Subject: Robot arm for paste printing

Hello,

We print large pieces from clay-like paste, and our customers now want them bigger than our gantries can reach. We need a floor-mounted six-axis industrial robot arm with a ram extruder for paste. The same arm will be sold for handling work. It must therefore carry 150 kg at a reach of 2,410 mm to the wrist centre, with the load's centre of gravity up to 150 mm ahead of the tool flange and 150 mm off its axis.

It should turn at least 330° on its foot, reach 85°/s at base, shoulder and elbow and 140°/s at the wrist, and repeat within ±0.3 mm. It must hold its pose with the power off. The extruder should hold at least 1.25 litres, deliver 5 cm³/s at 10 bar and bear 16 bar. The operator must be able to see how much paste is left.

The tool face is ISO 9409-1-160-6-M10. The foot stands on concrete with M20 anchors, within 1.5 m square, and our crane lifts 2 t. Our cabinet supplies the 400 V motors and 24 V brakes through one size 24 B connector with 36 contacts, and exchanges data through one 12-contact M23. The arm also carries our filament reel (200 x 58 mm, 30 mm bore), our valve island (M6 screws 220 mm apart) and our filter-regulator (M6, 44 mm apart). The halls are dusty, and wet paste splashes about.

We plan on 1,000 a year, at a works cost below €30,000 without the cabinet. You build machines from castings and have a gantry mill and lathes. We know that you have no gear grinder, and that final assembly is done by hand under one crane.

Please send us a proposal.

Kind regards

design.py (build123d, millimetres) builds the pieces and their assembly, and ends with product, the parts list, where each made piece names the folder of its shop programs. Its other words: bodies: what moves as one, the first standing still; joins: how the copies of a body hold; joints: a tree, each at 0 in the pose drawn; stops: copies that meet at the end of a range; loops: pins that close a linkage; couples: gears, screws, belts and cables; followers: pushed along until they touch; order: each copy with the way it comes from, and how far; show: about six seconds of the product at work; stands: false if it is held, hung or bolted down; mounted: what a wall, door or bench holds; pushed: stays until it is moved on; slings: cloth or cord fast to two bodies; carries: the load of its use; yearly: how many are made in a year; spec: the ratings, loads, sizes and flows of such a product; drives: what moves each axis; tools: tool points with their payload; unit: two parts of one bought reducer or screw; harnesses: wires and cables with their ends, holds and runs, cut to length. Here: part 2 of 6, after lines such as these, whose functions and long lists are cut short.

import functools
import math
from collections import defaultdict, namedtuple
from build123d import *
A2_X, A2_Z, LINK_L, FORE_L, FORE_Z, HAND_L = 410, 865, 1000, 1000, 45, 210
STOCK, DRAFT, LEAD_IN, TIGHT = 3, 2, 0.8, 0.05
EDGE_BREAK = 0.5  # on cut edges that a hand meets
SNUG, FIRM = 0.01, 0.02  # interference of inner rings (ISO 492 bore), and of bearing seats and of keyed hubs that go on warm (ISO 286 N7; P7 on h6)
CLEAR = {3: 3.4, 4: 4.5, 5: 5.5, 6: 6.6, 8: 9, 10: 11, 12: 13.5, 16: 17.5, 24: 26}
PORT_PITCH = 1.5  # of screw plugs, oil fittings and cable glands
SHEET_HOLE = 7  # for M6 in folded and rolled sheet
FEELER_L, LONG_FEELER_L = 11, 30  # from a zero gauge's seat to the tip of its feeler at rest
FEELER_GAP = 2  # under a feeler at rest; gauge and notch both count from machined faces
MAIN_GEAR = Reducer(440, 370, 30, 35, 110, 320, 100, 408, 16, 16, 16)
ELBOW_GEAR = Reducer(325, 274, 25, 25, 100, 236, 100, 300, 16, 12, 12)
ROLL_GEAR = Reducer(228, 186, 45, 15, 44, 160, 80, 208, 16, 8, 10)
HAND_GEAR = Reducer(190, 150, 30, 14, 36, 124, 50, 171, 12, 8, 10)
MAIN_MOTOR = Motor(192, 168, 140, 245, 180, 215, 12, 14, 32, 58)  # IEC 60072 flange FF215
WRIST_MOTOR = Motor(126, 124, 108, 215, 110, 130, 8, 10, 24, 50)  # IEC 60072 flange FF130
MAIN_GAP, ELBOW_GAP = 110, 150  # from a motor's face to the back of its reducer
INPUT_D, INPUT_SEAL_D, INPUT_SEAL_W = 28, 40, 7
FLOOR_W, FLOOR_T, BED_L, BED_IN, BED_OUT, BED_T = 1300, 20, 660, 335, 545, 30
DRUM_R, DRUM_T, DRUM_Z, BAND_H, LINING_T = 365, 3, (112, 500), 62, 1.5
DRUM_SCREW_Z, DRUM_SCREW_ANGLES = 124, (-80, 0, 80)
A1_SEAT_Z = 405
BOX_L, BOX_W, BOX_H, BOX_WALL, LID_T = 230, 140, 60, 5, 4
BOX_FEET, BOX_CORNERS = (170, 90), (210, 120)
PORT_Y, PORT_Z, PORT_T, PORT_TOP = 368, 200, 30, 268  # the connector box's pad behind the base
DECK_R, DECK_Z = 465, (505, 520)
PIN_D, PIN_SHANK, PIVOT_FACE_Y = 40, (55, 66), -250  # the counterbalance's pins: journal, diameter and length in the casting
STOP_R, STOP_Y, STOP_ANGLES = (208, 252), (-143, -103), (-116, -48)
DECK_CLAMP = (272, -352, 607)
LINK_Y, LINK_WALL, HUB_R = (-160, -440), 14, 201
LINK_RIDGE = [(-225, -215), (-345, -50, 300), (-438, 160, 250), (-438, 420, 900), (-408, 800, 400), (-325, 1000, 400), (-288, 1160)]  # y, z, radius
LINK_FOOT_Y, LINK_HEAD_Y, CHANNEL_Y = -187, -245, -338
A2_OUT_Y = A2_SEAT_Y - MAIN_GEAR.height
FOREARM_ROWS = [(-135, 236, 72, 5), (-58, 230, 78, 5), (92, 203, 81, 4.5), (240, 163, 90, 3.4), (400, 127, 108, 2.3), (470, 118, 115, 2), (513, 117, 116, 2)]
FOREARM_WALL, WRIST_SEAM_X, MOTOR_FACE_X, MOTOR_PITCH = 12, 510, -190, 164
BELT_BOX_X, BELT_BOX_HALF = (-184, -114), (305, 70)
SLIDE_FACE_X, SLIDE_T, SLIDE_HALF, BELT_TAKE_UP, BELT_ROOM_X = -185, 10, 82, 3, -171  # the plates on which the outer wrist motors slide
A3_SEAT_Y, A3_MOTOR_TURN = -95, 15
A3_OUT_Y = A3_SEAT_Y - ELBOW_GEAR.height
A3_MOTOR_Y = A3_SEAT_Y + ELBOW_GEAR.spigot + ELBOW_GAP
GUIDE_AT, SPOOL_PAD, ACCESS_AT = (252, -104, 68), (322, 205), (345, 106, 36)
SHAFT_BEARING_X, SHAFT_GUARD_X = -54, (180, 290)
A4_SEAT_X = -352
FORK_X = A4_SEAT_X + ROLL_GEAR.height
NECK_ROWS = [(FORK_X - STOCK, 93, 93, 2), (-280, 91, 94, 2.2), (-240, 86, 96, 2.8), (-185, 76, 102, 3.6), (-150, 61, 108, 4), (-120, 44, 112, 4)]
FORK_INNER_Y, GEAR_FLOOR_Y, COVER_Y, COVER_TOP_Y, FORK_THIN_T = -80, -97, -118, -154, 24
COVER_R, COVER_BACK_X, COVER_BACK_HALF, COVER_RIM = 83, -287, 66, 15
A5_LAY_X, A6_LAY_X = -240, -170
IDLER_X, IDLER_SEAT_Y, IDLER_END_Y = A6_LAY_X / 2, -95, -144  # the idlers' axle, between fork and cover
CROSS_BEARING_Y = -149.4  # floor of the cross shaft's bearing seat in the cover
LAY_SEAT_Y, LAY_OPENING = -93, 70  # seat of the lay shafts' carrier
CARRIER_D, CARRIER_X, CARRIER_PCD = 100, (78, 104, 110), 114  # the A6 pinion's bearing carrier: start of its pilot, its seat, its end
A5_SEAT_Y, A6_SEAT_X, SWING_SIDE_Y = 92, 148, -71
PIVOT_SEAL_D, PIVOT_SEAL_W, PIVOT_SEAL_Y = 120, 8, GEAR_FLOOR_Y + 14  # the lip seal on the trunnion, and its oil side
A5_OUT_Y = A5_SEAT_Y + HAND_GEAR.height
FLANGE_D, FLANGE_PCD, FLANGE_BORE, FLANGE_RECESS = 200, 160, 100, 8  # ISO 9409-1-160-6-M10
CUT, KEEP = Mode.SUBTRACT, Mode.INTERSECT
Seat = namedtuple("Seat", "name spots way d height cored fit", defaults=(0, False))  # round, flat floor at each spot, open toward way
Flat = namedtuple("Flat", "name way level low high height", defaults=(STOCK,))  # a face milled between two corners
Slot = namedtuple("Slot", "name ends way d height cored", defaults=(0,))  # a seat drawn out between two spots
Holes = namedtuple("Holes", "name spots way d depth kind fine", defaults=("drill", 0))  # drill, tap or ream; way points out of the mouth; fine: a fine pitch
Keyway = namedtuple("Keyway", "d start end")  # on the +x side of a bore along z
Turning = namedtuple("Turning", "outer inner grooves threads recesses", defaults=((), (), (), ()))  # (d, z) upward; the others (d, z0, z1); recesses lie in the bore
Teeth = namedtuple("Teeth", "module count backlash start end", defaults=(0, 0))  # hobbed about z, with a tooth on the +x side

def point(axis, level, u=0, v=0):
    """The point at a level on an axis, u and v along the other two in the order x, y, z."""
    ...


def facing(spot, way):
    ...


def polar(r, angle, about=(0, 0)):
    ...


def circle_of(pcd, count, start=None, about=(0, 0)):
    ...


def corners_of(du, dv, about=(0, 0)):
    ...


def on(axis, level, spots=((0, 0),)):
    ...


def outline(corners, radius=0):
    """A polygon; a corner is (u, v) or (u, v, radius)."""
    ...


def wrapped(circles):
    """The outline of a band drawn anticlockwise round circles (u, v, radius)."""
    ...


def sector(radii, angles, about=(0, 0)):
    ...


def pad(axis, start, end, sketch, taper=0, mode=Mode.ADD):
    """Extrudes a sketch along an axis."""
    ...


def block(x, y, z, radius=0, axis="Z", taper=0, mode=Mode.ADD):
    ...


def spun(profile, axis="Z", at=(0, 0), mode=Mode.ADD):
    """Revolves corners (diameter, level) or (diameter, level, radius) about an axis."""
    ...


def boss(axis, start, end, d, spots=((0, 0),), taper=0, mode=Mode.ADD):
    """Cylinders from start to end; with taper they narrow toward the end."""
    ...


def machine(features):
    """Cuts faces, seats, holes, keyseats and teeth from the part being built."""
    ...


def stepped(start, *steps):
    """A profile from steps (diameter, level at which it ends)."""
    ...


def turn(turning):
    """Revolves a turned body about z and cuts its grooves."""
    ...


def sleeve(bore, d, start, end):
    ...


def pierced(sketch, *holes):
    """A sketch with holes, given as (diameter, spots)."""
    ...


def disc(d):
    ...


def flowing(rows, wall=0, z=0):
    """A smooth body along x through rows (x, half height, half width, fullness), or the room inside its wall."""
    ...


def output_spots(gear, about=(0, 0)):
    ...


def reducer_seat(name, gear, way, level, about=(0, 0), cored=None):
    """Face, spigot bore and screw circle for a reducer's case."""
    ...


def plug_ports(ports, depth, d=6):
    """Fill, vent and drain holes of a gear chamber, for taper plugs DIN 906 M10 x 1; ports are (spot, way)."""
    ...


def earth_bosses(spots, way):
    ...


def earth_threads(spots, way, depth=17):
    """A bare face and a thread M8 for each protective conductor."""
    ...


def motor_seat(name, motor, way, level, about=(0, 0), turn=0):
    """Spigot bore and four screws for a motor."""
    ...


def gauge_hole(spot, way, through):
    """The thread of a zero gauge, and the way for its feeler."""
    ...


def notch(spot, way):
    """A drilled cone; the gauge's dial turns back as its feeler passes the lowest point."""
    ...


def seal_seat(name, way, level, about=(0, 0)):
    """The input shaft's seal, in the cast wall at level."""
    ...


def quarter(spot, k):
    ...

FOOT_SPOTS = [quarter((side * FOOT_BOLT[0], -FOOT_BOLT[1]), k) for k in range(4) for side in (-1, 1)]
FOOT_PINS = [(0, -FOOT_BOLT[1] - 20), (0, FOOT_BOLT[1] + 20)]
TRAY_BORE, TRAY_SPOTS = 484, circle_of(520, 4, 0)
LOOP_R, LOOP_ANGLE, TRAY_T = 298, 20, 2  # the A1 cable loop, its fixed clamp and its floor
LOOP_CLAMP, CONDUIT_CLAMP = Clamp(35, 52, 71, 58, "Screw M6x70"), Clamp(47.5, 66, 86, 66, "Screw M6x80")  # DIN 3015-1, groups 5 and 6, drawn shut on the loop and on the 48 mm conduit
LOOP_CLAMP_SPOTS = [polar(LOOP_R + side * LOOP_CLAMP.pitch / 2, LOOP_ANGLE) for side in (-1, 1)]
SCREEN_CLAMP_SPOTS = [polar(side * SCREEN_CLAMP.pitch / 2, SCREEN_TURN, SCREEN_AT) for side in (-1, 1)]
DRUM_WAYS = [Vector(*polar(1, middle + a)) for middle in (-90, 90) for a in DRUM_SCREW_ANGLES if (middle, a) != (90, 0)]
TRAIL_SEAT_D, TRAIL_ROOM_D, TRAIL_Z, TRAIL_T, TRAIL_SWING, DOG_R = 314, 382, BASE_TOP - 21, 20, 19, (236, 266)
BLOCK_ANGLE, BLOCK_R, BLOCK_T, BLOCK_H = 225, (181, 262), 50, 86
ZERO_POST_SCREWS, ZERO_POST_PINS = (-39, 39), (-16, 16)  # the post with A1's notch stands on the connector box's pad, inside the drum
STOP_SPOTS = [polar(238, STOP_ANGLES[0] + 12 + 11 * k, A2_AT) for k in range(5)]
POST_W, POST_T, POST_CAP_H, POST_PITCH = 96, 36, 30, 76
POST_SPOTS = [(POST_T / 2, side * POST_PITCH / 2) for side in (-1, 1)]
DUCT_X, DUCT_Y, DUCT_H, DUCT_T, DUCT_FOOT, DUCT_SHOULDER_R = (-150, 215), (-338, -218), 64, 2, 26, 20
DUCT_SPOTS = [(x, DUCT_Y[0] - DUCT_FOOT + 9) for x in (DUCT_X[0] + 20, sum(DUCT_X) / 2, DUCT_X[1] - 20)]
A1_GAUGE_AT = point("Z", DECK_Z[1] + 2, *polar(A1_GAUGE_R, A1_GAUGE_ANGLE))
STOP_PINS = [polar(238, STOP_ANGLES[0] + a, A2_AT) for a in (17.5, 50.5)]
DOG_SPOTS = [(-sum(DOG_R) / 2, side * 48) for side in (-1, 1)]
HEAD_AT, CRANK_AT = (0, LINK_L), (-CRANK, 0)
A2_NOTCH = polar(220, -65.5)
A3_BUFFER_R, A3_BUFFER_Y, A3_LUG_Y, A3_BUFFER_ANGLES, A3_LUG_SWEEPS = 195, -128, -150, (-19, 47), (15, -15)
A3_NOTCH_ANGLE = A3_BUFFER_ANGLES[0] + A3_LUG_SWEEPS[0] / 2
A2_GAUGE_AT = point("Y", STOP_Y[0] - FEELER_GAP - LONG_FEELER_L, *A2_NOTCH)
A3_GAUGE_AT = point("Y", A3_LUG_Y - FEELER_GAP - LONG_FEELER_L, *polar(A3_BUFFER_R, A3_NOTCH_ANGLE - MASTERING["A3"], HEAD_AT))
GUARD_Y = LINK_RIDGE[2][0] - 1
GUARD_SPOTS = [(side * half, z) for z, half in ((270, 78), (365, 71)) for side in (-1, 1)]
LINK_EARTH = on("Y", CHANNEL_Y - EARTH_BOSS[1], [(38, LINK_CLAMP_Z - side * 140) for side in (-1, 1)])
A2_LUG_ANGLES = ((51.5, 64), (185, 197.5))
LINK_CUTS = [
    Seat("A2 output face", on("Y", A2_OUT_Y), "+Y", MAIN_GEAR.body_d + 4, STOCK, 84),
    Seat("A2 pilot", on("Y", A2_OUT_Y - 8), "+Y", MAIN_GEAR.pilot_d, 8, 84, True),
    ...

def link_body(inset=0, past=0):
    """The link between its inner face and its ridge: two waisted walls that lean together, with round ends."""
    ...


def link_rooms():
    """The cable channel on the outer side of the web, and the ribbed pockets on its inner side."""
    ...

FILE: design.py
@functools.cache
def link_casting():
    with BuildPart() as link:
        add(link_body())
        pad("X", -250, 250, outline([*LINK_RIDGE, (-500, LINK_RIDGE[-1][1]), (-500, LINK_RIDGE[0][1])]), mode=CUT)
        spun([(0, -108), (2 * HUB_R, -108), (2 * HUB_R - 3, -166, 12), (300, -184), (0, -184)], "Y")  # hub
        add(list(link_rooms()), mode=CUT)
        pad("Y", -234, -460, outline([(-260, 95), (-60, 95, 30), (-60, -130, 30), (-20, -260), (-260, -260)]), mode=CUT)  # way of the balancer's rod
        pad("Y", -150, PIVOT_FACE_Y + 14, wrapped([(*CRANK_AT, 46), (-134, -60, 10), (-134, 60, 10)]))  # crank
        boss("Y", PIVOT_FACE_Y + 20, PIVOT_FACE_Y - STOCK, 91, [CRANK_AT], DRAFT)
        boss("Y", PIVOT_FACE_Y - 5, PIVOT_FACE_Y + PIN_SHANK[1] - STOCK, PIN_SHANK[0] - 8, [CRANK_AT], DRAFT, CUT)
        for angles in A2_LUG_ANGLES:  # lugs that meet the A2 buffers
            pad("Y", -108, -152, sector((HUB_R - 8, 246), angles))
        block((-18, 18), (-258, -114), (LINK_L - 212, LINK_L - 166), 6, "Y")  # lug that meets the A3 buffers
        x, y, z = A2_GAUGE_AT  # pointed lug of the A2 gauge
        for level in (y - STOCK, STOP_Y[0] - 5):
            pad("Y", LINK_Y[0], level, wrapped([(0.84 * x, 0.84 * z, 24), (x, z, 13)]), DRAFT)
        x, y, z = A3_GAUGE_AT  # ear of the A3 gauge
        pad("Y", LINK_Y[0], y - STOCK, outline([(x - 30, z - 20), (x + 13, z - 12, 8), (x + 13, z + 12, 8), (x - 30, z + 20)]), DRAFT)
        boss("Y", -100, A2_OUT_Y + STOCK, MAIN_GEAR.body_d + 10, taper=DRAFT, mode=CUT)
        boss("Y", -150, A3_OUT_Y + STOCK, 300, [HEAD_AT], DRAFT, CUT)
        block((-160, 160), (-150, A3_OUT_Y + STOCK), (LINK_L - 85, LINK_L), axis="Y", taper=DRAFT, mode=CUT)
        boss("Y", -140, -260, 92, mode=CUT)
        for start, end in ((-140, A3_OUT_Y - 12), (-260, A3_OUT_Y - 28)):  # a web closes the head's middle
            boss("Y", start, end, 92, [HEAD_AT], DRAFT, CUT)
        block((-12, 12), (A3_OUT_Y - 1, A3_OUT_Y - 34), (LINK_L + 130, LINK_L + 146), 3, "Y", DRAFT)  # pad on the head's rim
        boss("Y", CHANNEL_Y + 30, GUARD_Y - 2, 22, GUARD_SPOTS)
        earth_bosses(LINK_EARTH, "-Y")
    return link.part


def make_link_arm():
    with BuildPart() as link:
        add(link_casting())
        machine(LINK_CUTS)
    return link.part


# ======== Forearm ========
SHAFT_AT = (0, FORE_Z)
WRIST_MOTOR_SPOTS = [(0, FORE_Z + k * MOTOR_PITCH) for k in (1, -1, 0)]  # A4, A5, A6
WRIST_SPIGOT_D, WRIST_PCD, WRIST_SCREWS = 120, 152, 12
GUIDE_D, GUIDE_PCD, EXIT_AT = 60, 80, (-42, -38)
TOP_TIE, SIDE_TIES = (-35, 26, 265), [(sum(BELT_BOX_X) / 2, z) for z in (135, -40)]
A3_WALL_Y = A3_SEAT_Y + ELBOW_GEAR.spigot + 6
A3_BUFFERS = [(point("Y", A3_BUFFER_Y, *polar(A3_BUFFER_R, a)), point("Y", 0, *polar(1, a + turn))) for a, turn in zip(A3_BUFFER_ANGLES, (-90, 90))]
A3_PORTS = [(point("Y", A3_WALL_Y - 6, *polar(165.5, a)), point("Y", 0, *polar(1, a))) for a in (-90, -67.5)]
FIXTURE_SPOTS = [(-146, FORE_Z + z) for z in (-250, 250)]
SLIDE_SPOTS, JACK_LUG = corners_of(90, 146), (8, 20)  # a slide plate's screws; the lug of its jack screw, from the plate's end
BELT_PORTS, BELT_PORT_Y = [(-131, 150), (-157, -108)], -68  # to look at the belts
RETAINER_PCD, BRIDGE_X = 98, (SHAFT_BEARING_X + 2, SHAFT_BEARING_X + 22)
A3_LUG_SPOTS = [polar(A3_BUFFER_R, angle + back / 2) for angle, back in zip(A3_BUFFER_ANGLES, A3_LUG_SWEEPS)]
FOREARM_EARTH, SPARE_FIXING, BELT_VENT = [Vector(-4, 0, 271)], Vector(28, 22, 257), Vector(BELT_BOX_X[1], 0, 304)
FOREARM_CUTS = [
    *plug_ports(A3_PORTS, 37),
    *reducer_seat("A3 reducer", ELBOW_GEAR, "-Y", A3_SEAT_Y),
    *seal_seat("A3", "-Y", A3_WALL_Y),
    Seat("lug ends", on("Y", A3_LUG_Y, A3_LUG_SPOTS), "-Y", 78, STOCK),
    notch(point("Y", A3_LUG_Y, *polar(A3_BUFFER_R, A3_NOTCH_ANGLE)), "-Y"),
    Seat("guide tube face", [Vector(GUIDE_AT)], "-Y", 102, STOCK, 40),
    Holes("guide tube screws", on("Y", GUIDE_AT[1], circle_of(GUIDE_PCD, 4, about=GUIDE_AT[::2])), "-Y", 6, 14, "tap"),
    Seat("A3 motor face", on("Y", A3_MOTOR_Y), "+Y", 262, STOCK, 150),
    *motor_seat("A3 motor", MAIN_MOTOR, "+Y", A3_MOTOR_Y, turn=A3_MOTOR_TURN),
    Seat("access cap face", [Vector(ACCESS_AT)], "+Y", 100, 4, 60),
    Seat("access cap bore", [Vector(ACCESS_AT) - Vector(0, 12, 0)], "+Y", 80, 12, 60, True),
    Flat("wrist motor face", "-X", MOTOR_FACE_X, (-75, FORE_Z - 80), (75, FORE_Z + 80)),
    Seat("wrist motor bore", on("X", BELT_ROOM_X + 2, [SHAFT_AT]), "-X", WRIST_MOTOR.spigot_d, BELT_ROOM_X + 2 - MOTOR_FACE_X, 88, True),
    motor_seat("wrist motor", WRIST_MOTOR, "-X", MOTOR_FACE_X, SHAFT_AT)[1],
    *[cut for side, (_, z) in zip((1, -1), WRIST_MOTOR_SPOTS) for cut in (
        Flat("slide face", "-X", SLIDE_FACE_X, *corners_of(150, 2 * (SLIDE_HALF + BELT_TAKE_UP + 2), (0, z))[::2], SLIDE_FACE_X - MOTOR_FACE_X + STOCK),
        Holes("slide screws", on("X", SLIDE_FACE_X, [(u, z + v) for u, v in SLIDE_SPOTS]), "-X", 8, 17, "tap"),
        Holes("jack screw", on("Z", z + side * (SLIDE_HALF + JACK_LUG[1]), [(SLIDE_FACE_X - SLIDE_T / 2, 0)]), "+Z" if side > 0 else "-Z", CLEAR[5], 13))],
    Seat("belt port faces", on("Y", BELT_PORT_Y, BELT_PORTS), "-Y", 42, 8),
    Seat("belt ports", on("Y", BELT_PORT_Y + 18, BELT_PORTS), "-Y", 32, 18, 0, True),
    Seat("shaft bearing", on("X", SHAFT_BEARING_X + 16, [SHAFT_AT]), "-X", 75 - FIRM, 14, 60, True),
    Holes("retainer screws", on("X", BRIDGE_X[0], circle_of(RETAINER_PCD, 4, about=SHAFT_AT)), "-X", 5, 13, "tap"),
    Seat("wrist face", on("X", WRIST_SEAM_X, [SHAFT_AT]), "+X", 244, STOCK, 100),
    Seat("wrist spigot", on("X", WRIST_SEAM_X - 8, [SHAFT_AT]), "+X", WRIST_SPIGOT_D, 8, 100, True),
    Holes("wrist screws", on("X", WRIST_SEAM_X, circle_of(WRIST_PCD, WRIST_SCREWS, about=SHAFT_AT)), "+X", 10, 24.5, "tap"),
    Flat("spool pad", "+Z", SPOOL_PAD[1], (SPOOL_PAD[0] - 32, -70), (SPOOL_PAD[0] + 32, 70), 5),
    Holes("spool bar screws", on("Z", SPOOL_PAD[1], [(SPOOL_PAD[0], y) for y in (-45, 45)]), "+Z", 10, 20, "tap"),
    Flat("load pad", "+Z", FORE_Z + BELT_BOX_HALF[0] - 4, (BELT_BOX_X[0] - 5, -75), (BELT_BOX_X[1] + 5, 75), 5),
    Holes("load pad threads", on("Z", FORE_Z + BELT_BOX_HALF[0] - 4, [(sum(BELT_BOX_X) / 2, y) for y in (-45, 0, 45)]), "+Z", 12, 20, "tap"),
    Seat("tie mount face", [Vector(TOP_TIE)], "+Z", 30, 10),
    Holes("top tie mount", [Vector(TOP_TIE)], "+Z", 6, 13, "tap"),
    *earth_threads(FOREARM_EARTH, "+Z", 20),
    Seat("spare fixing face", [SPARE_FIXING], "+Z", 26, 7),
    Holes("spare fixing", [SPARE_FIXING], "+Z", 6, 13, "tap"),
    Holes("belt vent", [BELT_VENT], "+X", 16, FOREARM_WALL + 4, "tap", PORT_PITCH),
    Holes("side tie mounts", on("Y", BELT_BOX_HALF[1], SIDE_TIES), "+Y", 6, 11, "tap"),
    *[Holes("fixture holes", on("Y", side * BELT_BOX_HALF[1], FIXTURE_SPOTS), way, 8, 20, "tap") for side, way in ((1, "+Y"), (-1, "-Y"))],
    *[Holes("fixture holes", on("Y", side * 62, [(SPOOL_PAD[0] + 16, SPOOL_PAD[1] - 8)]), way, CLEAR[6], 63) for side, way in ((1, "+Y"), (-1, "-Y"))],
    *[Holes("buffer", [spot], way, 8, 12, "tap") for spot, way in A3_BUFFERS]]


@functools.cache
def forearm_room():
    """The hollow for shafts, belts and cables, with its openings"""
    with BuildPart() as room:
        add(flowing(FOREARM_ROWS, FOREARM_WALL, FORE_Z))
        block((-120, WRIST_SEAM_X - 32), (-200, 200), (-300, 400), mode=KEEP)
        block((BELT_ROOM_X, -110), (-52, 52), (FORE_Z - 217, FORE_Z + 217), 40, "X")
        block((BELT_ROOM_X, BELT_BOX_X[1] - FOREARM_WALL), (-54, 54), (FORE_Z - BELT_BOX_HALF[0] + 16, FORE_Z + BELT_BOX_HALF[0] - 34), 12, "X")
        boss("Y", -120, A3_WALL_Y + 14, ELBOW_GEAR.flange_d, mode=CUT)  # wall of the A3 gear chamber
        boss("Y", 120, A3_MOTOR_Y - 18, 244, mode=CUT)
        boss("Y", 120, A3_MOTOR_Y - 36, 28, circle_of(MAIN_MOTOR.pcd, 4, 45 + A3_MOTOR_TURN), mode=CUT)
        block(BRIDGE_X, (-100, 100), (FORE_Z - 54, FORE_Z + 54), mode=CUT)  # bridge for the shaft bearing
        boss("X", SHAFT_BEARING_X - 1, SHAFT_BEARING_X + 23, 68, [SHAFT_AT])
        boss("X", *SHAFT_GUARD_X, 76, [SHAFT_AT], mode=CUT)  # sleeve that keeps the cables off the shaft
        block(SHAFT_GUARD_X, (0, 120), (FORE_Z - 5, FORE_Z + 5), mode=CUT)
        boss("X", SHAFT_GUARD_X[0] - 1, SHAFT_GUARD_X[1] + 1, 62, [SHAFT_AT])
        boss("Y", A3_MOTOR_Y - 35, 150, 170)
        boss("X", -250, MOTOR_FACE_X + 30, 100, WRIST_MOTOR_SPOTS)
        boss("X", WRIST_SEAM_X - 40, WRIST_SEAM_X + 70, WRIST_SPIGOT_D - 8, [SHAFT_AT])
        boss("Y", 50, 150, 72, [ACCESS_AT[::2]])
        boss("Y", -40, -150, 52, [GUIDE_AT[::2]])
        boss("Z", 215, 330, 40, [EXIT_AT])
    return room.part


@functools.cache
def forearm_outside():
    (high, wide), reach = BELT_BOX_HALF, MOTOR_PITCH + SLIDE_HALF
    with BuildPart() as arm:
        for side in (1, -1):  # belt housing
            block(BELT_BOX_X, (0, side * wide), (FORE_Z - high, FORE_Z + high), 10, "Y", DRAFT)
        fillet([e for e in arm.edges() if abs(e.center().Y) > wide - 0.1], 6)
        block((MOTOR_FACE_X - 40, BELT_BOX_X[1] + 0.5), (-wide - 0.5, wide + 0.5), (FORE_Z - high - 1, FORE_Z + high + 1), 26, mode=KEEP)  # its front corners are round
        block((MOTOR_FACE_X - STOCK, BELT_BOX_X[0] + 10), (-63, 63), (FORE_Z - reach, FORE_Z + reach), 10, "X")
        for side in (1, -1):  # lugs of the jack screws
            block((SLIDE_FACE_X - SLIDE_T - 4, BELT_BOX_X[0] + 10), (-14, 14), sorted(FORE_Z + side * (reach + z) for z in JACK_LUG), 3)
        add(flowing(FOREARM_ROWS, z=FORE_Z))
        add(flowing(FOREARM_ROWS, -2, FORE_Z) & block((160, 265), (60, 110), (FORE_Z - 30, FORE_Z + 30), 5, "Y", DRAFT, Mode.PRIVATE))  # pad for the name plate
        boss("Y", -30, A3_SEAT_Y - STOCK, ELBOW_GEAR.flange_d + 8, taper=DRAFT)
        boss("Y", 40, A3_MOTOR_Y + STOCK, 256, taper=DRAFT)
        boss("Y", -50, GUIDE_AT[1] - STOCK, 102, [GUIDE_AT[::2]], DRAFT)
        boss("Y", 60, ACCESS_AT[1] + STOCK, 100, [ACCESS_AT[::2]], DRAFT)
        for side in (1, -1):
            x, top = SPOOL_PAD[0], SPOOL_PAD[1] + 5  # the spool's pad blends into the arm
            pad("Y", 0, side * 62, outline([(x - 62, 120), (x + 70, 120), (x + 70, 144), (x + 26, 176, 30), (x + 26, top, 5), (x - 26, top, 5), (x - 26, 192, 16), (x - 62, 170)]), DRAFT)
            x, _, top = FOREARM_EARTH[0]  # pad of the earth screw
            block((x - 9, x + 9), (0, side * 9), (top - 10, top + STOCK), axis="Y", taper=DRAFT)
        block((GUIDE_AT[0] - 8, GUIDE_AT[0] + 10), (-40, GUIDE_AT[1] + 3), (-84, GUIDE_AT[2]), 6, "Y", DRAFT)  # rib under the guide tube
        for angle, back in zip(A3_BUFFER_ANGLES, A3_LUG_SWEEPS):  # buffer lugs
            pad("Y", -45, A3_LUG_Y - STOCK, sector((A3_BUFFER_R - 22, A3_BUFFER_R + 22), sorted((angle, angle + back))))
    return arm.part


@functools.cache
def forearm_casting():
    with BuildPart() as arm:
        add(forearm_outside())
        add(forearm_room(), mode=CUT)
        boss("Y", A3_SEAT_Y - 5, A3_WALL_Y, ELBOW_GEAR.body_d - 6, taper=DRAFT, mode=CUT)
    return arm.part


def make_forearm():
    with BuildPart() as arm:
        add(forearm_casting())
        machine(FOREARM_CUTS)
    return arm.part


# ======== Wrist castings ========
LAY_SPOTS = [(A5_LAY_X, 0), (A6_LAY_X, 0)]
LAY_FLANGE_ENDS, LAY_FLANGE_W = [(A5_LAY_X + 11, 0), (A6_LAY_X + 6, 0)], 98
LAY_SCREWS = [(x, side * 42) for x in (A5_LAY_X + 8, A6_LAY_X - 28) for side in (1, -1)] + [polar(42, a, LAY_FLANGE_ENDS[1]) for a in (-60, 60)]  # the heads clear the lay gear by 3
COVER_TAPER = (COVER_R - COVER_BACK_HALF) / (COVER_BACK_X + 40)
COVER_SPOTS = [polar(COVER_R - 6.5, a) for a in (-60, 0, 60)] + [(x, side * (COVER_R - 6.5 - x * COVER_TAPER)) for x in (-35, -103, -171, -239) for side in (1, -1)]
COVER_PINS = [(x, side * (COVER_R - COVER_RIM / 2 - x * COVER_TAPER)) for x, side in ((-69, 1), (-137, -1))]
CROTCH_X, CROTCH_SLOPE, A5_BUFFER_AT = NECK_ROWS[-1][0], 35, (-140, 42)
A5_BUFFERS = [(Vector(A5_BUFFER_AT[0], 0, side * A5_BUFFER_AT[1]), point("Y", 0, *polar(1, side * (90 - CROTCH_SLOPE)))) for side in (1, -1)]
TRUNNION_D, TRUNNION_PILOT, TRUNNION_PCD, A5_PAD_D = 100, 68, 84, 96
A5_WEB_T, PRESSURE_RING_T = 11, 3
FORK_PORTS = [(Vector(-192, -62, side * 66), Vector(0, *polar(1, side * 110))) for side in (1, -1)]  # of the mitre gears' chamber
SPUR_PORTS = [(Vector(-256, -106, side * 62), Vector(0, 0, side)) for side in (1, -1)]  # of the spur gears' chamber
A5_GAUGE_ANGLE, A5_GAUGE_Y = 210, 80
A5_GAUGE_WAY, A5_GAUGE_R = point("Y", 0, *polar(1, A5_GAUGE_ANGLE)), HAND_GEAR.flange_d / 2 + 3 + FEELER_L
A5_GAUGE_AT = A5_GAUGE_WAY * A5_GAUGE_R + Vector(0, A5_GAUGE_Y, 0)
HOLDER_W, HOLDER_T, HOLDER_REACH, HOLDER_PINS = 20, 10, 76, (-14, 14)  # the bars that carry the gauges of A4 and A6, from their screw
A4_HOLDER_X, A4_HOLDER_R, A6_HOLDER_X, A6_HOLDER_Y = A4_SEAT_X - 26, 116, 121, FLANGE_D / 2 + 2
FORK_CUTS = [
    *[Holes("plug recess", [spot + way * 8], way, 18, 5) for spot, way in FORK_PORTS + SPUR_PORTS],
    *plug_ports(FORK_PORTS, 42),
    *plug_ports(SPUR_PORTS, 20),
    *[Holes("buffer", [spot], way, 8, 12, "tap") for spot, way in A5_BUFFERS],
    Seat("A4 output face", on("X", FORK_X), "-X", 196, STOCK, 66),
    Seat("A4 pilot", on("X", FORK_X + 32), "-X", ROLL_GEAR.pilot_d, 32, 66, True),
    Holes("A4 output screws", on("X", FORK_X, output_spots(ROLL_GEAR)), "-X", 10, 23, "tap"),
    notch((A4_HOLDER_X + HOLDER_REACH, 0, -93), "-Z"),
    Flat("cover face", "-Y", COVER_Y, (COVER_BACK_X - 5, -COVER_R - 5), (COVER_R + 5, COVER_R + 5)),
    Seat("swing bearing", on("Y", PIVOT_SEAL_Y), "-Y", 125.03, PIVOT_SEAL_Y - GEAR_FLOOR_Y, 104, True),  # its outer ring floats: the reducer alone locates A5
    Seat("pivot seal", on("Y", PIVOT_SEAL_Y + PIVOT_SEAL_W + 2), "-Y", PIVOT_SEAL_D, PIVOT_SEAL_W + 2, 104, True),
    Slot("lay carrier face", on("Y", LAY_SEAT_Y, LAY_FLANGE_ENDS), "-Y", LAY_FLANGE_W + 1, LAY_SEAT_Y - GEAR_FLOOR_Y, 30),
    Slot("lay carrier opening", on("Y", -49, LAY_SPOTS), "-Y", LAY_OPENING, -49 - LAY_SEAT_Y, LAY_OPENING - 14),
    Holes("lay carrier screws", on("Y", LAY_SEAT_Y, LAY_SCREWS), "-Y", 6, 14, "tap"),
    Seat("idler axle face", on("Y", IDLER_SEAT_Y, [(IDLER_X, 0)]), "-Y", 30, 2),
    Seat("idler axle", on("Y", IDLER_SEAT_Y + 12, [(IDLER_X, 0)]), "-Y", 20 - TIGHT, 12, 0, True),
    Holes("cover screws", on("Y", COVER_Y, COVER_SPOTS), "-Y", 6, 15, "tap"),
    Holes("cover pins", on("Y", COVER_Y, COVER_PINS), "-Y", 5, 14, "ream"),
    Seat("A5 output face", on("Y", A5_OUT_Y), "-Y", 104, 2),
    Seat("A5 pressure ring", on("Y", A5_OUT_Y + A5_WEB_T), "+Y", A5_PAD_D + 2, FORK_THIN_T - A5_WEB_T + 2),
    Holes("A5 output screws", on("Y", A5_OUT_Y + A5_WEB_T, output_spots(HAND_GEAR)), "+Y", CLEAR[10], A5_WEB_T + 3),
    Seat("A5 centring plug", on("Y", A5_OUT_Y - 3), "+Y", HAND_GEAR.pilot_d, A5_WEB_T + 3, 0, True),
    gauge_hole(A5_GAUGE_AT, A5_GAUGE_WAY, HOLDER_T),
    Seat("A6 shaft bearing", on("X", CROTCH_X - 13), "+X", 32 - FIRM, 21, 0, True),
    Seat("A6 shaft way", on("X", CROTCH_X - 19), "+X", 28, 6)]


def cover_outline(inset=0):
    back = [(COVER_BACK_X + 40, side * (COVER_BACK_HALF - 40), 40 - inset) for side in (1, -1)]
    return wrapped([(0, 0, COVER_R - inset), *back])


def gear_room_outline():
    return wrapped([(0, 0, COVER_R - COVER_RIM), *[(COVER_BACK_X + 47, side * (COVER_BACK_HALF - COVER_RIM - 39.5), 40) for side in (1, -1)]])


@functools.cache
def fork_room():
    """The chamber of the mitre gears"""
    with BuildPart() as room:
        pad("Y", -55, 70, outline([(FORK_X + 30, -38), (A6_LAY_X + 35, -38, 36), (A6_LAY_X + 35, 38, 36), (FORK_X + 30, 38)]))
        boss("X", FORK_X - 50, FORK_X + 31, ROLL_GEAR.pilot_d - 6)
        for spot, way in A5_BUFFERS:
            add(Solid.make_cone(30, 10, 22, facing(spot, -way)), mode=CUT)
    return room.part

@functools.cache
def fork_outside():
    inner, outer = A5_OUT_Y + 1, A5_OUT_Y + FORK_THIN_T + 1
    with BuildPart() as neck:
        add(flowing(NECK_ROWS))
        add(flowing(NECK_ROWS, -1.5) & block((-272, -208), (-48, -20), (60, 100), 5, taper=DRAFT, mode=Mode.PRIVATE))  # pad for the foundry's mark
        pad("Y", FORK_INNER_Y, -30, wrapped([(COVER_BACK_X + 41, 25, 40), (COVER_BACK_X + 41, -25, 40), (-192, -28, 40), (-192, 28, 40)]))
        for spot, way in A5_BUFFERS:  # sloping faces of the crotch
            split(bisect_by=facing(spot, way), keep=Keep.BOTTOM)
    with BuildPart() as fork:
        thin_arm = [(-165, 50), (-100, inner, 60), (90, inner), (90, outer), (-95, outer, 110), (-200, 100, 150), (-262, 84), (-262, 50)]
        for side in (1, -1):
            pad("Z", 0, side * 90, outline(thin_arm[::side]), 1.2)
        pad("Y", 0, 200, wrapped([(0, 0, 74), (-235, 0, 52)]), mode=KEEP)
        fillet([e for e in fork.edges() if e.bounding_box().max.Y > 90 and e.bounding_box().size.X > 3 and abs(e.center().Z) > 1], 6)
        add(neck.part)
        pad("Y", COVER_Y - STOCK, FORK_INNER_Y, cover_outline())  # gear arm
        boss("Y", FORK_INNER_Y - 1, PIVOT_SEAL_Y + PIVOT_SEAL_W + 1, PIVOT_SEAL_D + 22, taper=15)  # collar of the pivot seal
        boss("Y", inner + 3, A5_OUT_Y - 2, A5_PAD_D)
        boss("X", CROTCH_X - 2, CROTCH_X + 8, 50)
        ear = [polar(aside, A5_GAUGE_ANGLE + 90, polar(A5_GAUGE_R + r, A5_GAUGE_ANGLE)) for r, aside in ((-HOLDER_T, 11), (-HOLDER_T, -76), (22, -40), (0, -12), (0, 11))]
        pad("Y", A5_GAUGE_Y - 10, A5_GAUGE_Y + 10, outline(ear))  # ear of the A5 gauge
    return fork.part


@functools.cache
def fork_casting():
    with BuildPart() as fork:
        add(fork_outside())
        pad("Y", COVER_Y - 10, GEAR_FLOOR_Y, gear_room_outline(), mode=CUT)
        pad("Y", COVER_Y, -50, wrapped([(*spot, LAY_OPENING / 2 - STOCK) for spot in LAY_SPOTS]), mode=CUT)
        boss("Y", COVER_Y, SWING_SIDE_Y, 112, mode=CUT)
        add(fork_room(), mode=CUT)
    return fork.part


def make_fork():
    with BuildPart() as fork:
        add(fork_casting())
        machine(FORK_CUTS)
    return fork.part


COVER_SEAT_Y = COVER_Y - 18
GEAR_COVER_CUTS = [
    Flat("joint face", "+Y", COVER_Y, (COVER_BACK_X - 5, -COVER_R - 5), (COVER_R + 5, COVER_R + 5)),
    Seat("idler axle face", on("Y", IDLER_END_Y - 0.5, [(IDLER_X, 0)]), "+Y", 36, 2),
    Seat("idler axle", on("Y", IDLER_END_Y - 7, [(IDLER_X, 0)]), "+Y", 14.03, 6.5, 0, True),
    Seat("cross shaft face", on("Y", CROSS_BEARING_Y + 6.4), "+Y", 44, 2),
    Seat("cross shaft bearing", on("Y", CROSS_BEARING_Y), "+Y", 28.02, 6.4, 0, True),
    Seat("cross shaft relief", on("Y", CROSS_BEARING_Y - 1), "+Y", 23, 1),
    Holes("pins", on("Y", COVER_Y, COVER_PINS), "+Y", 5.03, 12, "ream"),
    Holes("screws", on("Y", COVER_Y, COVER_SPOTS), "+Y", CLEAR[6], 19),
    Seat("screw heads", on("Y", COVER_SEAT_Y, COVER_SPOTS), "-Y", 14, 18)]


@functools.cache
def gear_cover_room():
    with BuildPart() as room:
        pad("Y", COVER_Y + STOCK, COVER_TOP_Y + 6, gear_room_outline(), DRAFT)
        fillet(room.edges().group_by(Axis.Y)[0], 7)
        boss("Y", COVER_TOP_Y, IDLER_END_Y + 1.5, 32, [(IDLER_X, 0)], DRAFT, CUT)  # boss of the idlers' axle
        boss("Y", COVER_TOP_Y, CROSS_BEARING_Y + 8.4, 40, taper=DRAFT, mode=CUT)  # and of the cross shaft's bearing
    return room.part


@functools.cache
def gear_cover_casting():
    with BuildPart() as cover:
        pad("Y", COVER_Y + STOCK, COVER_TOP_Y, cover_outline(), DRAFT)
        fillet(cover.edges().group_by(Axis.Y)[0], 18)
        add(gear_cover_room(), mode=CUT)
        spun([(44, COVER_TOP_Y + 1), (70, COVER_TOP_Y + 1), (64, COVER_TOP_Y - 3), (50, COVER_TOP_Y - 3)], "Y", (-95, 0))  # raised ring
        boss("Y", COVER_TOP_Y + 1, COVER_TOP_Y - 3, 20, [(-95, 0)], 30)  # and the pip in its middle
        block((-250, -138), (COVER_TOP_Y + 1, COVER_TOP_Y - 1.5), (-34, 34), 4, "Y", 15)  # pad for the rating plate
    return cover.part


def make_gear_cover():
    with BuildPart() as cover:
        add(gear_cover_casting())
        machine(GEAR_COVER_CUTS)
    return cover.part


SWING_PORTS = [(Vector(0, 0, side * 84.5), way) for side, way in ((1, "+Z"), (-1, "-Z"))]
SWING_CUTS = [
    *plug_ports(SWING_PORTS, 18),
    *reducer_seat("A5 reducer", HAND_GEAR, "+Y", A5_SEAT_Y),
    Seat("trunnion face", on("Y", SWING_SIDE_Y), "-Y", 150, STOCK, 54),
    Seat("trunnion bore", on("Y", SWING_SIDE_Y + 22), "-Y", TRUNNION_PILOT, 22, 54, True),
    Holes("trunnion screws", on("Y", SWING_SIDE_Y, circle_of(TRUNNION_PCD, 6)), "-Y", 6, 16, "tap"),
    *reducer_seat("A6 reducer", HAND_GEAR, "+X", A6_SEAT_X),
    Seat("pinion carrier face", on("X", CARRIER_X[1]), "+X", CARRIER_PCD + 16, 12, 86),
    Seat("pinion carrier", on("X", CARRIER_X[0] - 1), "+X", CARRIER_D, CARRIER_X[1] - CARRIER_X[0] + 1, 86, True),
    Holes("pinion carrier screws", on("X", CARRIER_X[1], circle_of(CARRIER_PCD, 4)), "+X", 6, 12, "tap"),
    notch(A5_GAUGE_WAY * (HAND_GEAR.flange_d / 2) + Vector(0, A5_GAUGE_Y, 0), A5_GAUGE_WAY),
    Flat("gauge holder face", "+Y", A6_HOLDER_Y, *corners_of(50, 44, (A6_HOLDER_X, 0))[::2], 2),
    Holes("gauge holder screw", on("Y", A6_HOLDER_Y, [(A6_HOLDER_X, 0)]), "+Y", 8, 17, "tap"),
    Holes("gauge holder pins", on("Y", A6_HOLDER_Y, [(A6_HOLDER_X + x, 0) for x in HOLDER_PINS]), "+Y", 5, 15, "ream")]


@functools.cache
def swing_room():
    bore = HAND_GEAR.body_d - 6
    with BuildPart() as room:
        spun([(0, -120), (62, -120), (62, SWING_SIDE_Y + 21), (130, SWING_SIDE_Y + 21, 12), (bore, 20), (bore, 140), (0, 140)], "Y")
        spun([(0, 0), (104, 0), (107, 70), (CARRIER_D - 7, 75), (CARRIER_D - 7, CARRIER_X[1] + STOCK), (124, CARRIER_X[1] + STOCK), (124, A6_SEAT_X - 29), (bore, A6_SEAT_X - 29), (bore, 200), (0, 200)], "X")
    return room.part


@functools.cache
def swing_outside():
    flange = HAND_GEAR.flange_d
    with BuildPart() as swing:
        spun([(0, SWING_SIDE_Y - STOCK), (140, SWING_SIDE_Y - STOCK), (166, -58, 20), (170, 48, 10), (flange, 62, 6), (flange, A5_SEAT_Y + STOCK), (0, A5_SEAT_Y + STOCK)], "Y")
        spun([(0, 0), (136, 0), (142, 96, 20), (flange, 128, 8), (flange, A6_SEAT_X + STOCK), (0, A6_SEAT_X + STOCK)], "X")
        for side in (1, -1):  # pad of the A6 gauge's holder
            block((A6_HOLDER_X - 21, A6_HOLDER_X + 21), (60, A6_HOLDER_Y + 2), (0, side * 11), taper=DRAFT)
    return swing.part


@functools.cache
def swing_casting():
    with BuildPart() as swing:
        add(swing_outside())
        add(swing_room(), mode=CUT)
    return swing.part


def make_swing_housing():
    with BuildPart() as swing:
        add(swing_casting())
        machine(SWING_CUTS)
    return swing.part


HOUSING_L, HOUSING_FLANGE_T, HOUSING_PLUG_Z = FORE_L + A4_SEAT_X - WRIST_SEAM_X, 16, 62
HOUSING_BORE, HOUSING_HOLDER_Z = ROLL_GEAR.body_d - 6, FORE_L + A4_HOLDER_X - WRIST_SEAM_X
HOUSING_CUTS = [
    Seat("screw face", on("Z", HOUSING_FLANGE_T), "+Z", 174, STOCK, 46),
    Seat("shaft seal", on("Z", 3), "-Z", 65, 9, 48, True),
    Holes("forearm screws", on("Z", 0, circle_of(WRIST_PCD, WRIST_SCREWS)), "-Z", CLEAR[10], HOUSING_FLANGE_T + 1),
    *reducer_seat("A4 reducer", ROLL_GEAR, "+Z", HOUSING_L),
    *[cut for way, side in (("+Y", 1), ("-Y", -1)) for cut in (Seat("plug face", on("Y", side * 111, [(0, HOUSING_PLUG_Z)]), way, 26, 11),
                                                              Holes("oil plug", on("Y", side * 111, [(0, HOUSING_PLUG_Z)]), way, 16, 26, "tap", PORT_PITCH))],
    Flat("gauge holder face", "-Y", -A4_HOLDER_R, (-22, -4), (22, HOUSING_L + 4), 5),
    Holes("gauge holder screw", on("Y", -A4_HOLDER_R, [(0, HOUSING_HOLDER_Z)]), "-Y", 8, 17, "tap"),
    Holes("gauge holder pins", on("Y", -A4_HOLDER_R, [(0, HOUSING_HOLDER_Z + z) for z in HOLDER_PINS]), "-Y", 5, 15, "ream")]
HOUSING_SPIGOT = stepped(-6, (WRIST_SPIGOT_D - 0.1, 0))


@functools.cache
def wrist_housing_casting():
    with BuildPart() as housing:
        spun([(55, -6), (WRIST_SPIGOT_D + 5, -6), (WRIST_SPIGOT_D + 6, -STOCK), (234, -STOCK), (228, HOUSING_L + STOCK), (HOUSING_BORE, HOUSING_L + STOCK),
              (HOUSING_BORE, HOUSING_FLANGE_T + STOCK, 3), (55, HOUSING_FLANGE_T + STOCK)])
        block((-15, 15), (-A4_HOLDER_R - 5, -105), (-STOCK, HOUSING_L + STOCK), taper=1.2)  # rib for the A4 gauge's holder
    return housing.part


def make_wrist_housing():
    with BuildPart() as housing:
        add(wrist_housing_casting())
        spun([*HOUSING_SPIGOT, (300, 0), (300, -6)], mode=CUT)
        machine(HOUSING_CUTS)
    return housing.part


# ======== Plates, drum and covers ========
BED_BOLTS = [(x, -BED_OUT + 32) for x in (-290, -100, 100, 290)] + [(x, -BED_IN - 60) for x in (-290, 290)]


def floor_plate_flat():
    anchors = [quarter((x, 45 - FLOOR_W / 2), k) for k in range(4) for x in (-200, 200, FLOOR_W / 2 - 45)]
    return pierced(outline(corners_of(FLOOR_W, FLOOR_W), 10), (22, anchors))


FLOOR_CUTS = [Holes("bed plate bolts", on("Z", FLOOR_T, [quarter(spot, k) for k in range(4) for spot in BED_BOLTS]), "+Z", 16, FLOOR_T + 4, "tap")]
BED_CUTS = [Holes("anchor holes", on("Z", BED_T, BED_BOLTS), "+Z", CLEAR[16], BED_T + 1),
            Holes("foot bolts", on("Z", BED_T, FOOT_SPOTS[:2]), "+Z", 24, BED_T + 6, "tap"),
            Holes("locating pin", on("Z", BED_T, FOOT_PINS[:1]), "+Z", 20, BED_T + 2, "ream")]


def make_floor_plate():
    with BuildPart() as plate:
        pad("Z", 0, FLOOR_T, floor_plate_flat())
        chamfer(plate.faces().sort_by(Axis.Z)[-1].outer_wire().edges(), EDGE_BREAK)
        machine(FLOOR_CUTS)
    return plate.part


def make_bed_plate():
    with BuildPart() as plate:
        block((-BED_L / 2, BED_L / 2), (-BED_OUT, -BED_IN), (0, BED_T))
        chamfer(plate.faces().sort_by(Axis.Z)[-1].edges(), EDGE_BREAK)
        machine(BED_CUTS)
    return plate.part


DRUM_SWEEP, BAND_T, PORT_NOTCH = 179.8, 1.5, (19, PORT_Z + 72)  # the notch: half its angle, and its top


def drum_half(middle, r=DRUM_R, t=DRUM_T):
    pad("Z", *DRUM_Z, sector((r - t, r), (middle - DRUM_SWEEP / 2, middle + DRUM_SWEEP / 2)))
    machine([Holes("screw", [way * r + Vector(0, 0, DRUM_SCREW_Z)], way, SHEET_HOLE, t + 1) for way in DRUM_WAYS if way.Y * middle > 0])


def make_front_drum():
    with BuildPart() as drum:
        drum_half(-90)
    return drum.part


def make_rear_drum():
    with BuildPart() as drum:
        drum_half(90)
        pad("Z", 0, PORT_NOTCH[1], sector((DRUM_R - 10, DRUM_R + 10), (90 - PORT_NOTCH[0], 90 + PORT_NOTCH[0])), mode=CUT)
    return drum.part


def make_front_lining():
    with BuildPart() as lining:  # the A1 cable loop rubs on it, not on steel
        drum_half(-90, DRUM_R - DRUM_T, LINING_T)
    return lining.part


def make_rear_lining():
    with BuildPart() as lining:
        drum_half(90, DRUM_R - DRUM_T, LINING_T)
        pad("Z", 0, PORT_NOTCH[1], sector((DRUM_R - 10, DRUM_R + 10), (90 - PORT_NOTCH[0], 90 + PORT_NOTCH[0])), mode=CUT)
    return lining.part


def make_drum_band():
    with BuildPart() as band:
        pad("Z", DRUM_Z[1] - BAND_H, DRUM_Z[1], sector((DRUM_R, DRUM_R + BAND_T), (-90 - DRUM_SWEEP / 2, -90 + DRUM_SWEEP / 2)))
    return band.part


def cable_tray_flat():
    with BuildSketch() as flat:
        add(pierced(disc(680), (TRAY_BORE, [(0, 0)]), (SHEET_HOLE, TRAY_SPOTS + LOOP_CLAMP_SPOTS + SCREEN_CLAMP_SPOTS)))
        for side in (1, -1):  # it clears the buffers' lugs and the connector box's pad
            add(sector((200, 277), sorted(BLOCK_ANGLE + side * a for a in (48.5, 65))), mode=CUT)
        add(outline(corners_of(240, 20, (0, PORT_Y - PORT_T + 6))), mode=CUT)
    return flat.face()


def make_cable_tray():
    with BuildPart() as tray:  # the floor that the A1 cable loop rolls on
        pad("Z", 0, TRAY_T, cable_tray_flat())
    return tray.part


def make_deck_duct():
    (out, inner), t, r = DUCT_Y, DUCT_T, DUCT_T
    with BuildPart() as duct:
        pad("X", *DUCT_X, outline([(out - DUCT_FOOT, 0), (out + t, 0, r + t), (out + t, DUCT_H - t, DUCT_SHOULDER_R), (inner, DUCT_H - t),
                                   (inner, DUCT_H), (out, DUCT_H, DUCT_SHOULDER_R + t), (out, t, r), (out - DUCT_FOOT, t)]))
        boss("Z", -1, t + 1, SHEET_HOLE, DUCT_SPOTS, mode=CUT)
    return duct.part


GUARD_T, GUARD_Z = 4, sum(z for _, z in GUARD_SPOTS) / 4
GUARD_RING = (90, 4, 22)  # diameter, wall, height


def guard_plate_flat():
    return pierced(outline([(-92, -62), (92, -62), (85, 62), (-85, 62)], 8), (9.5, [(x, z - GUARD_Z) for x, z in GUARD_SPOTS]), (30, [(0, 0)]))


def make_guard_plate():
    with BuildPart() as plate:
        pad("Z", 0, GUARD_T, guard_plate_flat())
    return plate.part


def tube(d, wall, length):
    return sleeve(d - 2 * wall, d, 0, length)


def make_guard_ring():
    with BuildPart() as ring:
        tube(*GUARD_RING)
    return ring.part


GUIDE_TUBE, GUIDE_FLANGE_T = (GUIDE_D, 5, 45), 6


def guide_flange_flat():
    return pierced(disc(98), (GUIDE_D - 2 * GUIDE_TUBE[1], [(0, 0)]), (7, circle_of(GUIDE_PCD, 4)))


def make_guide_flange():
    with BuildPart() as flange:
        pad("Z", 0, GUIDE_FLANGE_T, guide_flange_flat())
    return flange.part


def make_guide_tube():
    with BuildPart() as guide:
        tube(*GUIDE_TUBE)
    return guide.part


POST_H = DECK_CLAMP[2] + POST_CAP_H / 2 - DECK_Z[1]
POST_CUTS = [Holes("cap screws", on("X", 0, [(v, POST_H - POST_CAP_H / 2) for _, v in POST_SPOTS]), "-X", 8, 22, "tap"), Holes("deck screws", on("Z", 0, POST_SPOTS), "-Z", 8, 18, "tap")]
POST_CAP_CUTS = [Holes("screws", on("X", POST_T, [(v, POST_CAP_H / 2) for _, v in POST_SPOTS]), "+X", CLEAR[8], POST_T + 1)]


def clamp_half_section():
    return pierced(outline([(0, -POST_W / 2), (POST_T, -POST_W / 2, 3), (POST_T, POST_W / 2, 3), (0, POST_W / 2)]), (CONDUIT_CLAMP.bore, [(0, 0)]))


def make_clamp_post():
    with BuildPart() as post:
        pad("Z", 0, POST_H, clamp_half_section())
        machine(POST_CUTS)
    return post.part


def make_clamp_cap():
    with BuildPart() as cap:
        pad("Z", 0, POST_CAP_H, clamp_half_section())
        machine(POST_CAP_CUTS)
    return cap.part


STOP_T = STOP_Y[1] - STOP_Y[0]
STOP_HOLES = [(x - A2_X, z - A2_Z) for x, z in STOP_SPOTS]
A2_BUFFERS = [(point("Z", STOP_T / 2, *polar(sum(STOP_R) / 2, a)), Vector(*polar(1, a + turn))) for a, turn in zip(STOP_ANGLES, (-90, 90))]
STOP_CUTS = [Seat("screw heads", on("Z", STOP_T - 11, STOP_HOLES), "+Z", 18, 11), Holes("screws", on("Z", STOP_T - 11, STOP_HOLES), "+Z", CLEAR[10], STOP_T - 10),
             *[Holes("buffer", [spot], way, 8, 12, "tap") for spot, way in A2_BUFFERS], notch((*A2_NOTCH, STOP_T), "+Z"),
             Holes("pins", on("Z", 0, [(x - A2_X, z - A2_Z) for x, z in STOP_PINS]), "-Z", 10.03, 11, "ream")]


def stop_segment_flat():
    return sector(STOP_R, STOP_ANGLES)


def make_stop_segment():
    with BuildPart() as segment:
        pad("Z", 0, STOP_T, stop_segment_flat())
        machine(STOP_CUTS)
    return segment.part


def trailing_stop_flat():
    """A ring with a finger for the dog, wide from there to the block"""
    with BuildSketch() as flat:
        add(wrapped([(0, 0, TRAIL_SEAT_D / 2 + 30), *[(*polar(100, a), DOG_R[0] - 105) for a in (BLOCK_ANGLE - 30, 270)]]))
        add(outline([(-30, -170), (-22, -DOG_R[0] + 2), (-22, 2 - DOG_R[1], 4), (22, 2 - DOG_R[1], 4), (22, -DOG_R[0] + 2), (30, -170)]))
        Circle(TRAIL_SEAT_D / 2 + 0.4, mode=CUT)
    return flat.face()


def make_trailing_stop():
    with BuildPart() as ring:
        pad("Z", 0, TRAIL_T, trailing_stop_flat())
    return ring.part


def stop_block_flat():
    """It hangs under the ring; the dog passes over its sloping shoulder"""
    inner, outer = BLOCK_R
    return outline([(inner, 0), (inner, -BLOCK_H, 5), (outer, -BLOCK_H, 20), (outer, -16, 5), (DOG_R[0] - 10, 0)])


def make_stop_block():
    with BuildPart() as stop:
        pad("Z", 0, BLOCK_T, stop_block_flat())
    return stop.part


DOG_T, DOG_W, DOG_BAR, DOG_L = DOG_R[1] - DOG_R[0], 60, (132, 35), A1_SEAT_Z - TRAIL_Z
DOG_HOLES = [(y, DOG_T / 2) for _, y in DOG_SPOTS]
DOG_CUTS = [Holes("screws", on("Y", 0, DOG_HOLES), "+Y", CLEAR[16], DOG_BAR[1] + 1)]


def stop_dog_flat(spare=0):
    half = [(DOG_W / 2, -DOG_L, 3), (DOG_W / 2, -DOG_BAR[1], 5), (DOG_BAR[0] / 2, -DOG_BAR[1], 0), (DOG_BAR[0] / 2, spare, 0)]
    return outline(half + [(-x, y, r) for x, y, r in half[::-1]])


def make_stop_dog():
    with BuildPart() as dog:  # it hangs under the column's hub
        pad("Z", 0, DOG_T, stop_dog_flat())
        machine(DOG_CUTS)
    return dog.part


ZERO_POST_T, ZERO_POST_FOOT, ZERO_POST_L = 15, (100, 15), A1_GAUGE_AT.Z - LONG_FEELER_L - FEELER_GAP - PORT_TOP
ZERO_POST_HOLES = [(x, ZERO_POST_T / 2) for x in ZERO_POST_SCREWS]
ZERO_POST_CUTS = [Holes("screws", on("Y", 0, ZERO_POST_HOLES), "-Y", CLEAR[8], ZERO_POST_FOOT[1] + 1), Holes("pins", on("Y", 0, [(x, ZERO_POST_T / 2) for x in ZERO_POST_PINS]), "-Y", 5.02, 12, "ream"),
                  notch((0, ZERO_POST_L, ZERO_POST_T / 2), "+Y")]


def zero_post_flat(spare=0):
    width, height = ZERO_POST_FOOT
    half = [(width / 2, -spare, 0), (width / 2, height, 2), (30, height, 2), (12, ZERO_POST_L - 10, 0), (12, ZERO_POST_L + spare, 0)]
    return outline(half + [(-x, y, r) for x, y, r in half[::-1]])


def make_zero_post():
    with BuildPart() as post:
        pad("Z", 0, ZERO_POST_T, zero_post_flat())
        machine(ZERO_POST_CUTS)
    return post.part


HOLDER_X = (-20, HOLDER_REACH + 8)  # that of A4 ends 7 short of the fork's gear arm
HOLDER_PIN_FIT, HOLDER_SLOT_PLAY = 5.02, 0.75  # one pin places the bar; the other stands in a slot and only aims it
HOLDER_CUTS = [Slot("pin slot", on("Z", -0.5, [(HOLDER_PINS[0] + side * HOLDER_SLOT_PLAY, 0) for side in (-1, 1)]), "+Z", HOLDER_PIN_FIT, HOLDER_T + 0.5, 0),
               Holes("screw", on("Z", HOLDER_T), "+Z", CLEAR[8], HOLDER_T + 1), Holes("pin", on("Z", HOLDER_T, [(HOLDER_PINS[1], 0)]), "+Z", HOLDER_PIN_FIT, HOLDER_T + 2, "ream"),
               gauge_hole((HOLDER_REACH, 0, HOLDER_T), "+Z", HOLDER_T)]


def make_gauge_holder():
    with BuildPart() as holder:
        block(HOLDER_X, (-HOLDER_W / 2, HOLDER_W / 2), (0, HOLDER_T))
        machine(HOLDER_CUTS)
    return holder.part


SLIDE_CUTS = [Seat("motor bore", on("Z", -0.5), "+Z", WRIST_MOTOR.spigot_d, SLIDE_T + 0.5, WRIST_MOTOR.spigot_d - 4, True),
              Holes("motor screws", on("Z", SLIDE_T, circle_of(WRIST_MOTOR.pcd, 4)), "+Z", 8, SLIDE_T + 3, "tap"), Holes("jack screw", on("Y", SLIDE_HALF, [(0, SLIDE_T / 2)]), "+Y", 5, 16, "tap")]


def slide_plate_flat():
    with BuildSketch() as flat:
        add(pierced(outline(corners_of(WRIST_MOTOR.flange, 2 * SLIDE_HALF), 6), (WRIST_MOTOR.spigot_d - 4, [(0, 0)])))
        with Locations(*[(u, v + math.copysign(10 - BELT_TAKE_UP, v)) for u, v in SLIDE_SPOTS]):  # open slots
            SlotCenterToCenter(20, CLEAR[8], 90, mode=CUT)
    return flat.face()


def make_slide_plate():
    with BuildPart() as plate:
        pad("Z", 0, SLIDE_T, slide_plate_flat())
        machine(SLIDE_CUTS)
    return plate.part


# ======== Boxes and board ========
GLAND_SPOTS = [(26 * k, 26) for k in range(-3, 4)]
BOARD_SIZE, BOARD_T, BOARD_Y, BOARD_Z = (188, 84), 1.6, 17, BOX_WALL + 15
BOARD_HOLES = corners_of(178, 34, (0, -4)) + [(0, -21)]
BOX_CUTS = [Flat("lid face", "+Z", BOX_H, (-BOX_L / 2 - 2, -BOX_W / 2 - 2), (BOX_L / 2 + 2, BOX_W / 2 + 2), 2),
            Holes("lid screws", on("Z", BOX_H, corners_of(*BOX_CORNERS)), "+Z", 5, 12, "tap"), Holes("feet", on("Z", 0, corners_of(*BOX_FEET)), "-Z", CLEAR[6], BOX_WALL + 1)]
RDC_BOX_CUTS = BOX_CUTS + [Holes("standoffs", on("Z", 0, [(x, y + BOARD_Y) for x, y in BOARD_HOLES]), "-Z", 3, BOX_WALL + 1, "tap"),
                           Seat("gland faces", on("Y", 2 - BOX_W / 2, GLAND_SPOTS), "-Y", 20, 2), Holes("glands", on("Y", 2 - BOX_W / 2, GLAND_SPOTS), "-Y", 12, 9, "tap", PORT_PITCH)]
X30_AT, X31_AT, X30_HOLE, X30_SCREWS, X31_SCREWS = (-35, 0), (65, 0), (108, 35), (130, 32), (19.8, 19.8)  # heavy-duty size 24 B; M23 flange
EARTH_AT, EARTH_NUT_T = (65, -42), 6.8


@functools.cache
def box_casting(window=False):
    with BuildPart() as box:
        pad("Z", BOX_H + 2, 0, outline(corners_of(BOX_L, BOX_W), 10), DRAFT)
        u, v, post = BOX_L / 2 - BOX_WALL, BOX_W / 2 - BOX_WALL, 12
        corner = [(u, v - post, 3), (u - post, v - post, 5), (u - post, v, 3)]
        room = [(i * x, j * y, r) for i, j in ((1, 1), (-1, 1), (-1, -1), (1, -1)) for x, y, r in corner[::i * j]]
        pad("Z", BOX_H + 2, BOX_WALL, outline(room), DRAFT, CUT)
        if window:
            pad("Z", BOX_WALL, 0, outline(corners_of(136, 84), 15), 5, CUT)
    return box.part


def make_connector_box():
    with BuildPart() as box:
        add(box_casting(window=True))
        machine(BOX_CUTS)
    return box.part


def make_resolver_box():
    with BuildPart() as box:
        add(box_casting())
        machine(RDC_BOX_CUTS)
    return box.part


def box_lid_flat():
    return pierced(outline(corners_of(BOX_L, BOX_W), 10), (CLEAR[5], corners_of(*BOX_CORNERS)))


def connector_panel_flat():
    with BuildSketch() as flat:
        add(pierced(box_lid_flat(), (20, [X31_AT]), (CLEAR[8], [EARTH_AT])))
        add(outline(corners_of(*X30_HOLE, X30_AT), 3), mode=CUT)
    return flat.face()


PANEL_CUTS = [Holes("motor socket", on("Z", LID_T, corners_of(*X30_SCREWS, X30_AT)), "+Z", 4, LID_T + 2, "tap"), Holes("data socket", on("Z", LID_T, corners_of(*X31_SCREWS, X31_AT)), "+Z", 3, LID_T + 2, "tap")]


def make_box_lid():
    with BuildPart() as lid:
        pad("Z", 0, LID_T, box_lid_flat())
    return lid.part


def make_connector_panel():
    with BuildPart() as panel:
        pad("Z", 0, LID_T, connector_panel_flat())
        machine(PANEL_CUTS)
    return panel.part


def make_resolver_board():
    with BuildPart() as board:
        pad("Z", 0, BOARD_T, pierced(outline(corners_of(*BOARD_SIZE)), (3.2, BOARD_HOLES)))
    return board.part


# ======== Shafts, gears and pulleys ========
SPLINE_MODULE, SPLINE_TEETH, SPLINE_L, SPLINE_PLAY = 1.25, 19, 28, 0.05
SPLINE_D = SPLINE_MODULE * (SPLINE_TEETH + 2)
INPUT_KEYWAY = Keyway(MAIN_MOTOR.shaft_d, 6, 55)


def input_turning(gap):
    """From the motor's face: socket, seal land, run-out for the hob, spline."""
    end = gap + 7 + SPLINE_L
    return Turning(stepped(6, (46, 66), (INPUT_D, gap - 6)) + stepped(gap - 4, (SPLINE_D, end)), stepped(6, (MAIN_MOTOR.shaft_d - FIRM, 59), (0, end)), [(20, gap - 4, gap + 7)])


def input_shaft(gap):
    with BuildPart() as shaft:
        turn(input_turning(gap))
        machine([INPUT_KEYWAY, Teeth(SPLINE_MODULE, SPLINE_TEETH, SPLINE_PLAY, gap + 7, gap + 7 + SPLINE_L)])
    return shaft.part


def make_main_input_shaft():
    return input_shaft(MAIN_GAP)


def make_elbow_input_shaft():
    return input_shaft(ELBOW_GAP)


MITRE_MODULE, MITRE_TEETH, MITRE_FACE, MITRE_FRONT, MITRE_BACK = 2.5, 25, 12, 24, 50
MITRE_KEY, MITRE_BOW = (MITRE_FRONT + MITRE_BACK) / 2, 0.7  # the middle of a curved tooth leads its ends by so many degrees
BELT_PITCH, BELT_W, PULLEY_W, PULLEY_FLANGE, GROOVE_W, GROOVE_DEPTH, TIP_ROUND, PITCH_LINE = 8, 20, 22, 2, 5.3, 3.6, 1, 0.686  # HTD 8M, ISO 13050
ARM_TEETH, A5_BELT_X, A4_BELT_X = 34, -168, -142  # where each pulley's teeth begin
SPUR_MODULE, SPUR_W, SPUR_PLAY, SPUR_TEETH, IDLER_TEETH, SPUR_HUB = 2, 18, 0.08, 35, 50, 2
A6_SPUR_Y, A5_SPUR_Y = 103, 123  # where each train's teeth begin, from the A4 axis
SPUR_END = A5_SPUR_Y + SPUR_W
COUPLING_X, SOCKET_DEPTH, NEEDLE_L, LARGE_NEEDLE_L = (-175, -122, -52), 28, 14, 20  # the coupling's hub, and its nose, which reaches into the A5 shaft
A4_SOCKET_X = FORE_L + A4_SEAT_X - ROLL_GEAR.spigot + SOCKET_DEPTH
